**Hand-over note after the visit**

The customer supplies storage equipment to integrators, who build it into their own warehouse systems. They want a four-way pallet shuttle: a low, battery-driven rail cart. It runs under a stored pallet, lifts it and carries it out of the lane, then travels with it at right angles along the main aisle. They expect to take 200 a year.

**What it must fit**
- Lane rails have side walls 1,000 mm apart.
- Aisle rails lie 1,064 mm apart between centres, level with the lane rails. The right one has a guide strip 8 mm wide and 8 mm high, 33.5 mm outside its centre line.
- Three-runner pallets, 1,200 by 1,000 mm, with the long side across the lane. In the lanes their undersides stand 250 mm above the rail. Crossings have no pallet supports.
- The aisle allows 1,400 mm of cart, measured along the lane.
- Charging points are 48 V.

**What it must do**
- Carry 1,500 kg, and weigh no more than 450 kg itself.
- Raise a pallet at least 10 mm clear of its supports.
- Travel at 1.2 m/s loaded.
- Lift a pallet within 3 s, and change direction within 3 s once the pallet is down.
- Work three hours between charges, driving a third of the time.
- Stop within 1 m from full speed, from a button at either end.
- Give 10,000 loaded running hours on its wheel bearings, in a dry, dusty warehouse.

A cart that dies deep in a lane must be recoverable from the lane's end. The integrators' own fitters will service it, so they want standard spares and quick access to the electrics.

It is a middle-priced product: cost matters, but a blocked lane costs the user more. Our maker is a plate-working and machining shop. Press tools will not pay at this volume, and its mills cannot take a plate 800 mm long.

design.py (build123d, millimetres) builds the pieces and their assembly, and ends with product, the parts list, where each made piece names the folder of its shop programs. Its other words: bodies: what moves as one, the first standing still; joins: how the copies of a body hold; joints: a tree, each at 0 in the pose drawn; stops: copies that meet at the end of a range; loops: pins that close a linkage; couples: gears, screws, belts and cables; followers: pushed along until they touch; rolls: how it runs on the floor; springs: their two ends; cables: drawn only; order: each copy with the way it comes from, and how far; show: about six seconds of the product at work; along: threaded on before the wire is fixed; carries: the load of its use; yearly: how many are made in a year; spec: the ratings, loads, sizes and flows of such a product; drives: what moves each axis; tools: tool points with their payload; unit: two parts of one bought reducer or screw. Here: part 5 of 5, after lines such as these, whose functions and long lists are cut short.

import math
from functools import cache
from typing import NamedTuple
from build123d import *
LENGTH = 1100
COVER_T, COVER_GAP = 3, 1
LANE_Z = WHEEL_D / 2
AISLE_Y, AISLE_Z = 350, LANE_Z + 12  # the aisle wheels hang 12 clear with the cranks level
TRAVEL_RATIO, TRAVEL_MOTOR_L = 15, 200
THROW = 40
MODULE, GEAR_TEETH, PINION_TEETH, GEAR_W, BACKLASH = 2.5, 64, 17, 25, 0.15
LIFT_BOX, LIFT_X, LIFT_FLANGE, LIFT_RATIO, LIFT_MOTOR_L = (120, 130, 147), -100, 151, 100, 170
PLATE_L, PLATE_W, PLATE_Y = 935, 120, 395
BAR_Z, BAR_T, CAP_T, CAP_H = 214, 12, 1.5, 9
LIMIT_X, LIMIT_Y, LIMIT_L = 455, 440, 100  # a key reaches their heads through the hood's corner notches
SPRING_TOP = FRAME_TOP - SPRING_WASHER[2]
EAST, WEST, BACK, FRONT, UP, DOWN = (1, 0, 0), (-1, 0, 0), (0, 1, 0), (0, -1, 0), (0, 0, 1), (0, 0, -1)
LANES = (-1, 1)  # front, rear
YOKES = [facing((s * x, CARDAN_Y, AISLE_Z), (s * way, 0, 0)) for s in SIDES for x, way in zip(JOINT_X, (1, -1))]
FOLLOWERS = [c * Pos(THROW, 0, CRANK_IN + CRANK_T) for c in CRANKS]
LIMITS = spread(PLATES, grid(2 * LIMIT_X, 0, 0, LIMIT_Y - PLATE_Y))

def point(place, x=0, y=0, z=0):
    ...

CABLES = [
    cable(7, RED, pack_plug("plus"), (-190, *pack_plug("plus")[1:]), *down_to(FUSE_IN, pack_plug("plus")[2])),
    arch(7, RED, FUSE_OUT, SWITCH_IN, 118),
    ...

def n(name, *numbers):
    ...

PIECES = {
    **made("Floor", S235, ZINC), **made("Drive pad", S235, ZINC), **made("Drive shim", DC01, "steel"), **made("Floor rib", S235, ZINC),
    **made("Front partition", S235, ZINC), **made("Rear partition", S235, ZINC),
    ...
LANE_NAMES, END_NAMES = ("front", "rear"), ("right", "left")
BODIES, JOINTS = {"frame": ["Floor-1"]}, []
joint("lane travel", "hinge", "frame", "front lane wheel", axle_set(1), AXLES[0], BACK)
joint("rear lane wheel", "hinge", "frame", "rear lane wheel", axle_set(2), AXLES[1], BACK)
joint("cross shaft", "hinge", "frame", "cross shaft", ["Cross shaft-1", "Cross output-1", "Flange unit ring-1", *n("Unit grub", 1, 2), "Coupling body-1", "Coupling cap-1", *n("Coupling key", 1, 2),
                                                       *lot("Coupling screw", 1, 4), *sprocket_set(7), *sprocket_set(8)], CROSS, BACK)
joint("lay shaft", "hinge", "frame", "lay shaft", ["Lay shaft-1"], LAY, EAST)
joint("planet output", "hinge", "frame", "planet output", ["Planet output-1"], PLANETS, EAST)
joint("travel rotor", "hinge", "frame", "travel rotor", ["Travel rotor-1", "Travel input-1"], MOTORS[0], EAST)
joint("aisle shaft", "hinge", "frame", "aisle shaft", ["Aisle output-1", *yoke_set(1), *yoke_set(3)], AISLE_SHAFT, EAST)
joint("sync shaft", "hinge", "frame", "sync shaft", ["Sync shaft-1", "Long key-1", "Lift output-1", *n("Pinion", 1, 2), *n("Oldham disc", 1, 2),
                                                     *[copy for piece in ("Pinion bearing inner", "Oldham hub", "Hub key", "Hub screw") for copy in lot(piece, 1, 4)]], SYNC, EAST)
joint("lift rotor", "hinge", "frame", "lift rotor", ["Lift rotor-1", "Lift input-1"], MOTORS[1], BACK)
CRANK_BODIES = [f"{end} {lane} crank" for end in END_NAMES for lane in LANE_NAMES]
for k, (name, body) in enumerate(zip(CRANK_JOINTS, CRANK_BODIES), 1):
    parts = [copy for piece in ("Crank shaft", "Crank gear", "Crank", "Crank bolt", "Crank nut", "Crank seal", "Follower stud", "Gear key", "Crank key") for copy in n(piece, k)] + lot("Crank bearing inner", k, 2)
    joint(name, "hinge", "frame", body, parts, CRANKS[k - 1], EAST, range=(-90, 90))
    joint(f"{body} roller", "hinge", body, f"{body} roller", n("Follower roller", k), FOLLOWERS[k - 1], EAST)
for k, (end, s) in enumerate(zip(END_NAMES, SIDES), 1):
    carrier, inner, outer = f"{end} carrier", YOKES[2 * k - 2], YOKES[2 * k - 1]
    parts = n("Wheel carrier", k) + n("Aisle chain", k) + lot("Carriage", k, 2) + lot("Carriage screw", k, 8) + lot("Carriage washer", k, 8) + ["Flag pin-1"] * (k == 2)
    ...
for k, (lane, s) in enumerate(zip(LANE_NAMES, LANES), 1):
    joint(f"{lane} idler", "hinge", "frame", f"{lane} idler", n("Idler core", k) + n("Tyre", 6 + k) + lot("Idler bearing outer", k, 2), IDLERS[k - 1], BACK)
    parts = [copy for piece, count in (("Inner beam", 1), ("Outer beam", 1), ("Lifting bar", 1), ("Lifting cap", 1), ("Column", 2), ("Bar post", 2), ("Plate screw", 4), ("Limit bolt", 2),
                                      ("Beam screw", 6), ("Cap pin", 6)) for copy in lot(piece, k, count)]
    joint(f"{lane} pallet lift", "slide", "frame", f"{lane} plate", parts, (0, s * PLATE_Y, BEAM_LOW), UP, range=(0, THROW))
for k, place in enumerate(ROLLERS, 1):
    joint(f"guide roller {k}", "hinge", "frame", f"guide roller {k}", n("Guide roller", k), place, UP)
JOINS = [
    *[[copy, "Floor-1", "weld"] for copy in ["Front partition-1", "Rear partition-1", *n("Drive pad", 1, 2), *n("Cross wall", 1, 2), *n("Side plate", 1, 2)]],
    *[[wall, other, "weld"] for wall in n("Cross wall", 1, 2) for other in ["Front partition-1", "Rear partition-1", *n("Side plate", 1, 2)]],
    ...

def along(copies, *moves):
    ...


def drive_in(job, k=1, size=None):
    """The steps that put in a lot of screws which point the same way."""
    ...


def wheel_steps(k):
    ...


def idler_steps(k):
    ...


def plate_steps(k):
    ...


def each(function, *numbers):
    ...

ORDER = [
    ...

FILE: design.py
    *each(plate_steps, 1, 2), *each(wheel_steps, 1, 2), *each(idler_steps, 1, 2),
    # The covers slide in under the lifting plates, so battery and electrics are reached with nothing else taken off.
    *[along(f"{name} cover-1", (0, 0, COVER_T + 1), (s * LENGTH * 0.7, 0, 0)) for name, s in (("Middle", 1), ("Right", 1), ("Left", -1))], drive_in("Cover screw"),
]

GEAR_RATIO = GEAR_TEETH / PINION_TEETH
RPM, PEAK, TRAVEL_NM, LIFT_NM, EFFICIENCY = 3000, 3, 3.8, 2.4, 0.88
PLATE_TOP = BAR_Z + BAR_T + CAP_T
TOUCH_DOWN = math.floor(math.degrees(math.asin((AISLE_Z - LANE_Z) / THROW)))  # beyond this crank angle the cart rises off its lane wheels

product = {
    "name": "Four-way pallet shuttle",
    "yearly": 200,
    "pieces": PIECES,
    "bodies": BODIES,
    "joins": JOINS,
    "joints": JOINTS,
    "drives": [
        {"joint": "lane travel", "by": ["Travel motor-1", "Travel rotor-1"], "rated": round(TRAVEL_NM * TRAVEL_RATIO * EFFICIENCY), "peak": round(PEAK * TRAVEL_NM * TRAVEL_RATIO * EFFICIENCY),
         "speed": 6 * RPM / TRAVEL_RATIO, "brake": True},
        {"joint": "lift", "by": ["Lift motor-1", "Lift rotor-1"], "rated": round(LIFT_NM * LIFT_RATIO * GEAR_RATIO * EFFICIENCY), "peak": round(300 * GEAR_RATIO),  # the peak is held to what the reducer bears
         "speed": round(6 * RPM / LIFT_RATIO / GEAR_RATIO), "brake": True},
    ],
    "couples": [
        {"follows": "cross shaft", "drive": "lane travel", "between": ["Sprocket-7", "Sprocket-1"], "belt": "Lane chain-1"},
        {"follows": "rear lane wheel", "drive": "cross shaft", "between": ["Sprocket-2", "Sprocket-8"], "belt": "Lane chain-2"},
        {"follows": "lay shaft", "drive": "cross shaft", "ratio": 1, "between": ["Lay shaft-1", "Cross output-1"], "unit": True},
        {"follows": "planet output", "drive": "lay shaft", "ratio": -1, "between": ["Planet output-1", "Lay shaft-1"], "unit": True},
        {"follows": "aisle shaft", "drive": "planet output", "ratio": -1, "between": ["Aisle output-1", "Planet output-1"], "unit": True},
        {"follows": "travel rotor", "drive": "planet output", "ratio": TRAVEL_RATIO, "between": ["Travel input-1", "Planet output-1"], "unit": True},
        *[{"follows": f"{end} aisle travel", "drive": f"{end} countershaft", "between": n("Sprocket", 2 + k, 4 + k), "belt": f"Aisle chain-{k}"} for k, end in enumerate(END_NAMES, 1)],
        {"follows": "right front crank", "drive": "lift", "ratio": -1, "between": n("Crank gear", 1, 2)},
        {"follows": "sync shaft", "drive": "right front crank", "ratio": -GEAR_RATIO, "between": ["Pinion-1", "Crank gear-1"]},
        {"follows": "left front crank", "drive": "sync shaft", "ratio": -1 / GEAR_RATIO, "between": ["Crank gear-3", "Pinion-2"]},
        {"follows": "left rear crank", "drive": "left front crank", "ratio": -1, "between": n("Crank gear", 4, 3)},
        {"follows": "lift rotor", "drive": "sync shaft", "ratio": LIFT_RATIO, "between": ["Lift input-1", "Lift output-1"], "unit": True},
    ],
    "loops": [
        *[{"type": "slot", "between": [f"{END_NAMES[k // 2]} carrier", f"{body} roller"], "at": point(FOLLOWERS[k], 0, 0, 11), "axis": EAST, "along": BACK} for k, body in enumerate(CRANK_BODIES)],
        *[{"between": [f"{end} outer cross", f"{end} countershaft"], "at": point(YOKES[2 * k + 1], 0, y), "axis": BACK} for k, end in enumerate(END_NAMES) for y in (-16, 16)],  # both pins of each outer cross
    ],
    "followers": [{"joint": f"{lane} pallet lift", "between": [f"Inner beam-{k}", "Wheel carrier-1"], "toward": -1} for k, lane in enumerate(LANE_NAMES, 1)],
    "stops": [{"joint": f"{lane} pallet lift", "at": 0, "between": [f"Inner beam-{k}", f"Column seat-{2 * k}"]} for k, lane in enumerate(LANE_NAMES, 1)],
    "springs": [{"copy": f"Return spring-{k}", "from": ["frame", point(place, 0, 0, SPRING_TOP)], "to": [f"{LANE_NAMES[(k - 1) // 2]} plate", point(place, 0, 0, BAR_Z - LIMIT_L)]} for k, place in enumerate(LIMITS, 1)],
    # With the cranks down it rolls along Y on the four aisle wheels instead, from the same motor
    "rolls": {"along": EAST, "wheels": [["lane travel", "Tyre-1"], ["rear lane wheel", "Tyre-2"], ["front idler", "Tyre-7"], ["rear idler", "Tyre-8"]], "driven_by": "lane travel"},
    "tools": [{"on": f"Lifting cap-{k}", "at": (0, s * PLATE_Y, PLATE_TOP), "payload_kg": 750} for k, s in enumerate(LANES, 1)],
    "carries": [{"on": n("Lifting cap", 1, 2), "newtons": 14700}],
    "cables": CABLES,
    "order": ORDER,
    "show": [
        {"move": {"lane travel": 360}, "seconds": 1},
        {"move": {"lift": 90}, "seconds": 1.9},
        {"move": {"lane travel": 0}, "seconds": 1},
        {"move": {"lift": -TOUCH_DOWN}, "seconds": 2.3},
        {"move": {"lift": 0}, "seconds": 0.4},
    ],
    "spec": {
        "size": [None, None, PLATE_TOP],
        "grams": 400000,
        "volts": 48,
        "watts": 1950,  # both motors together
    },
}
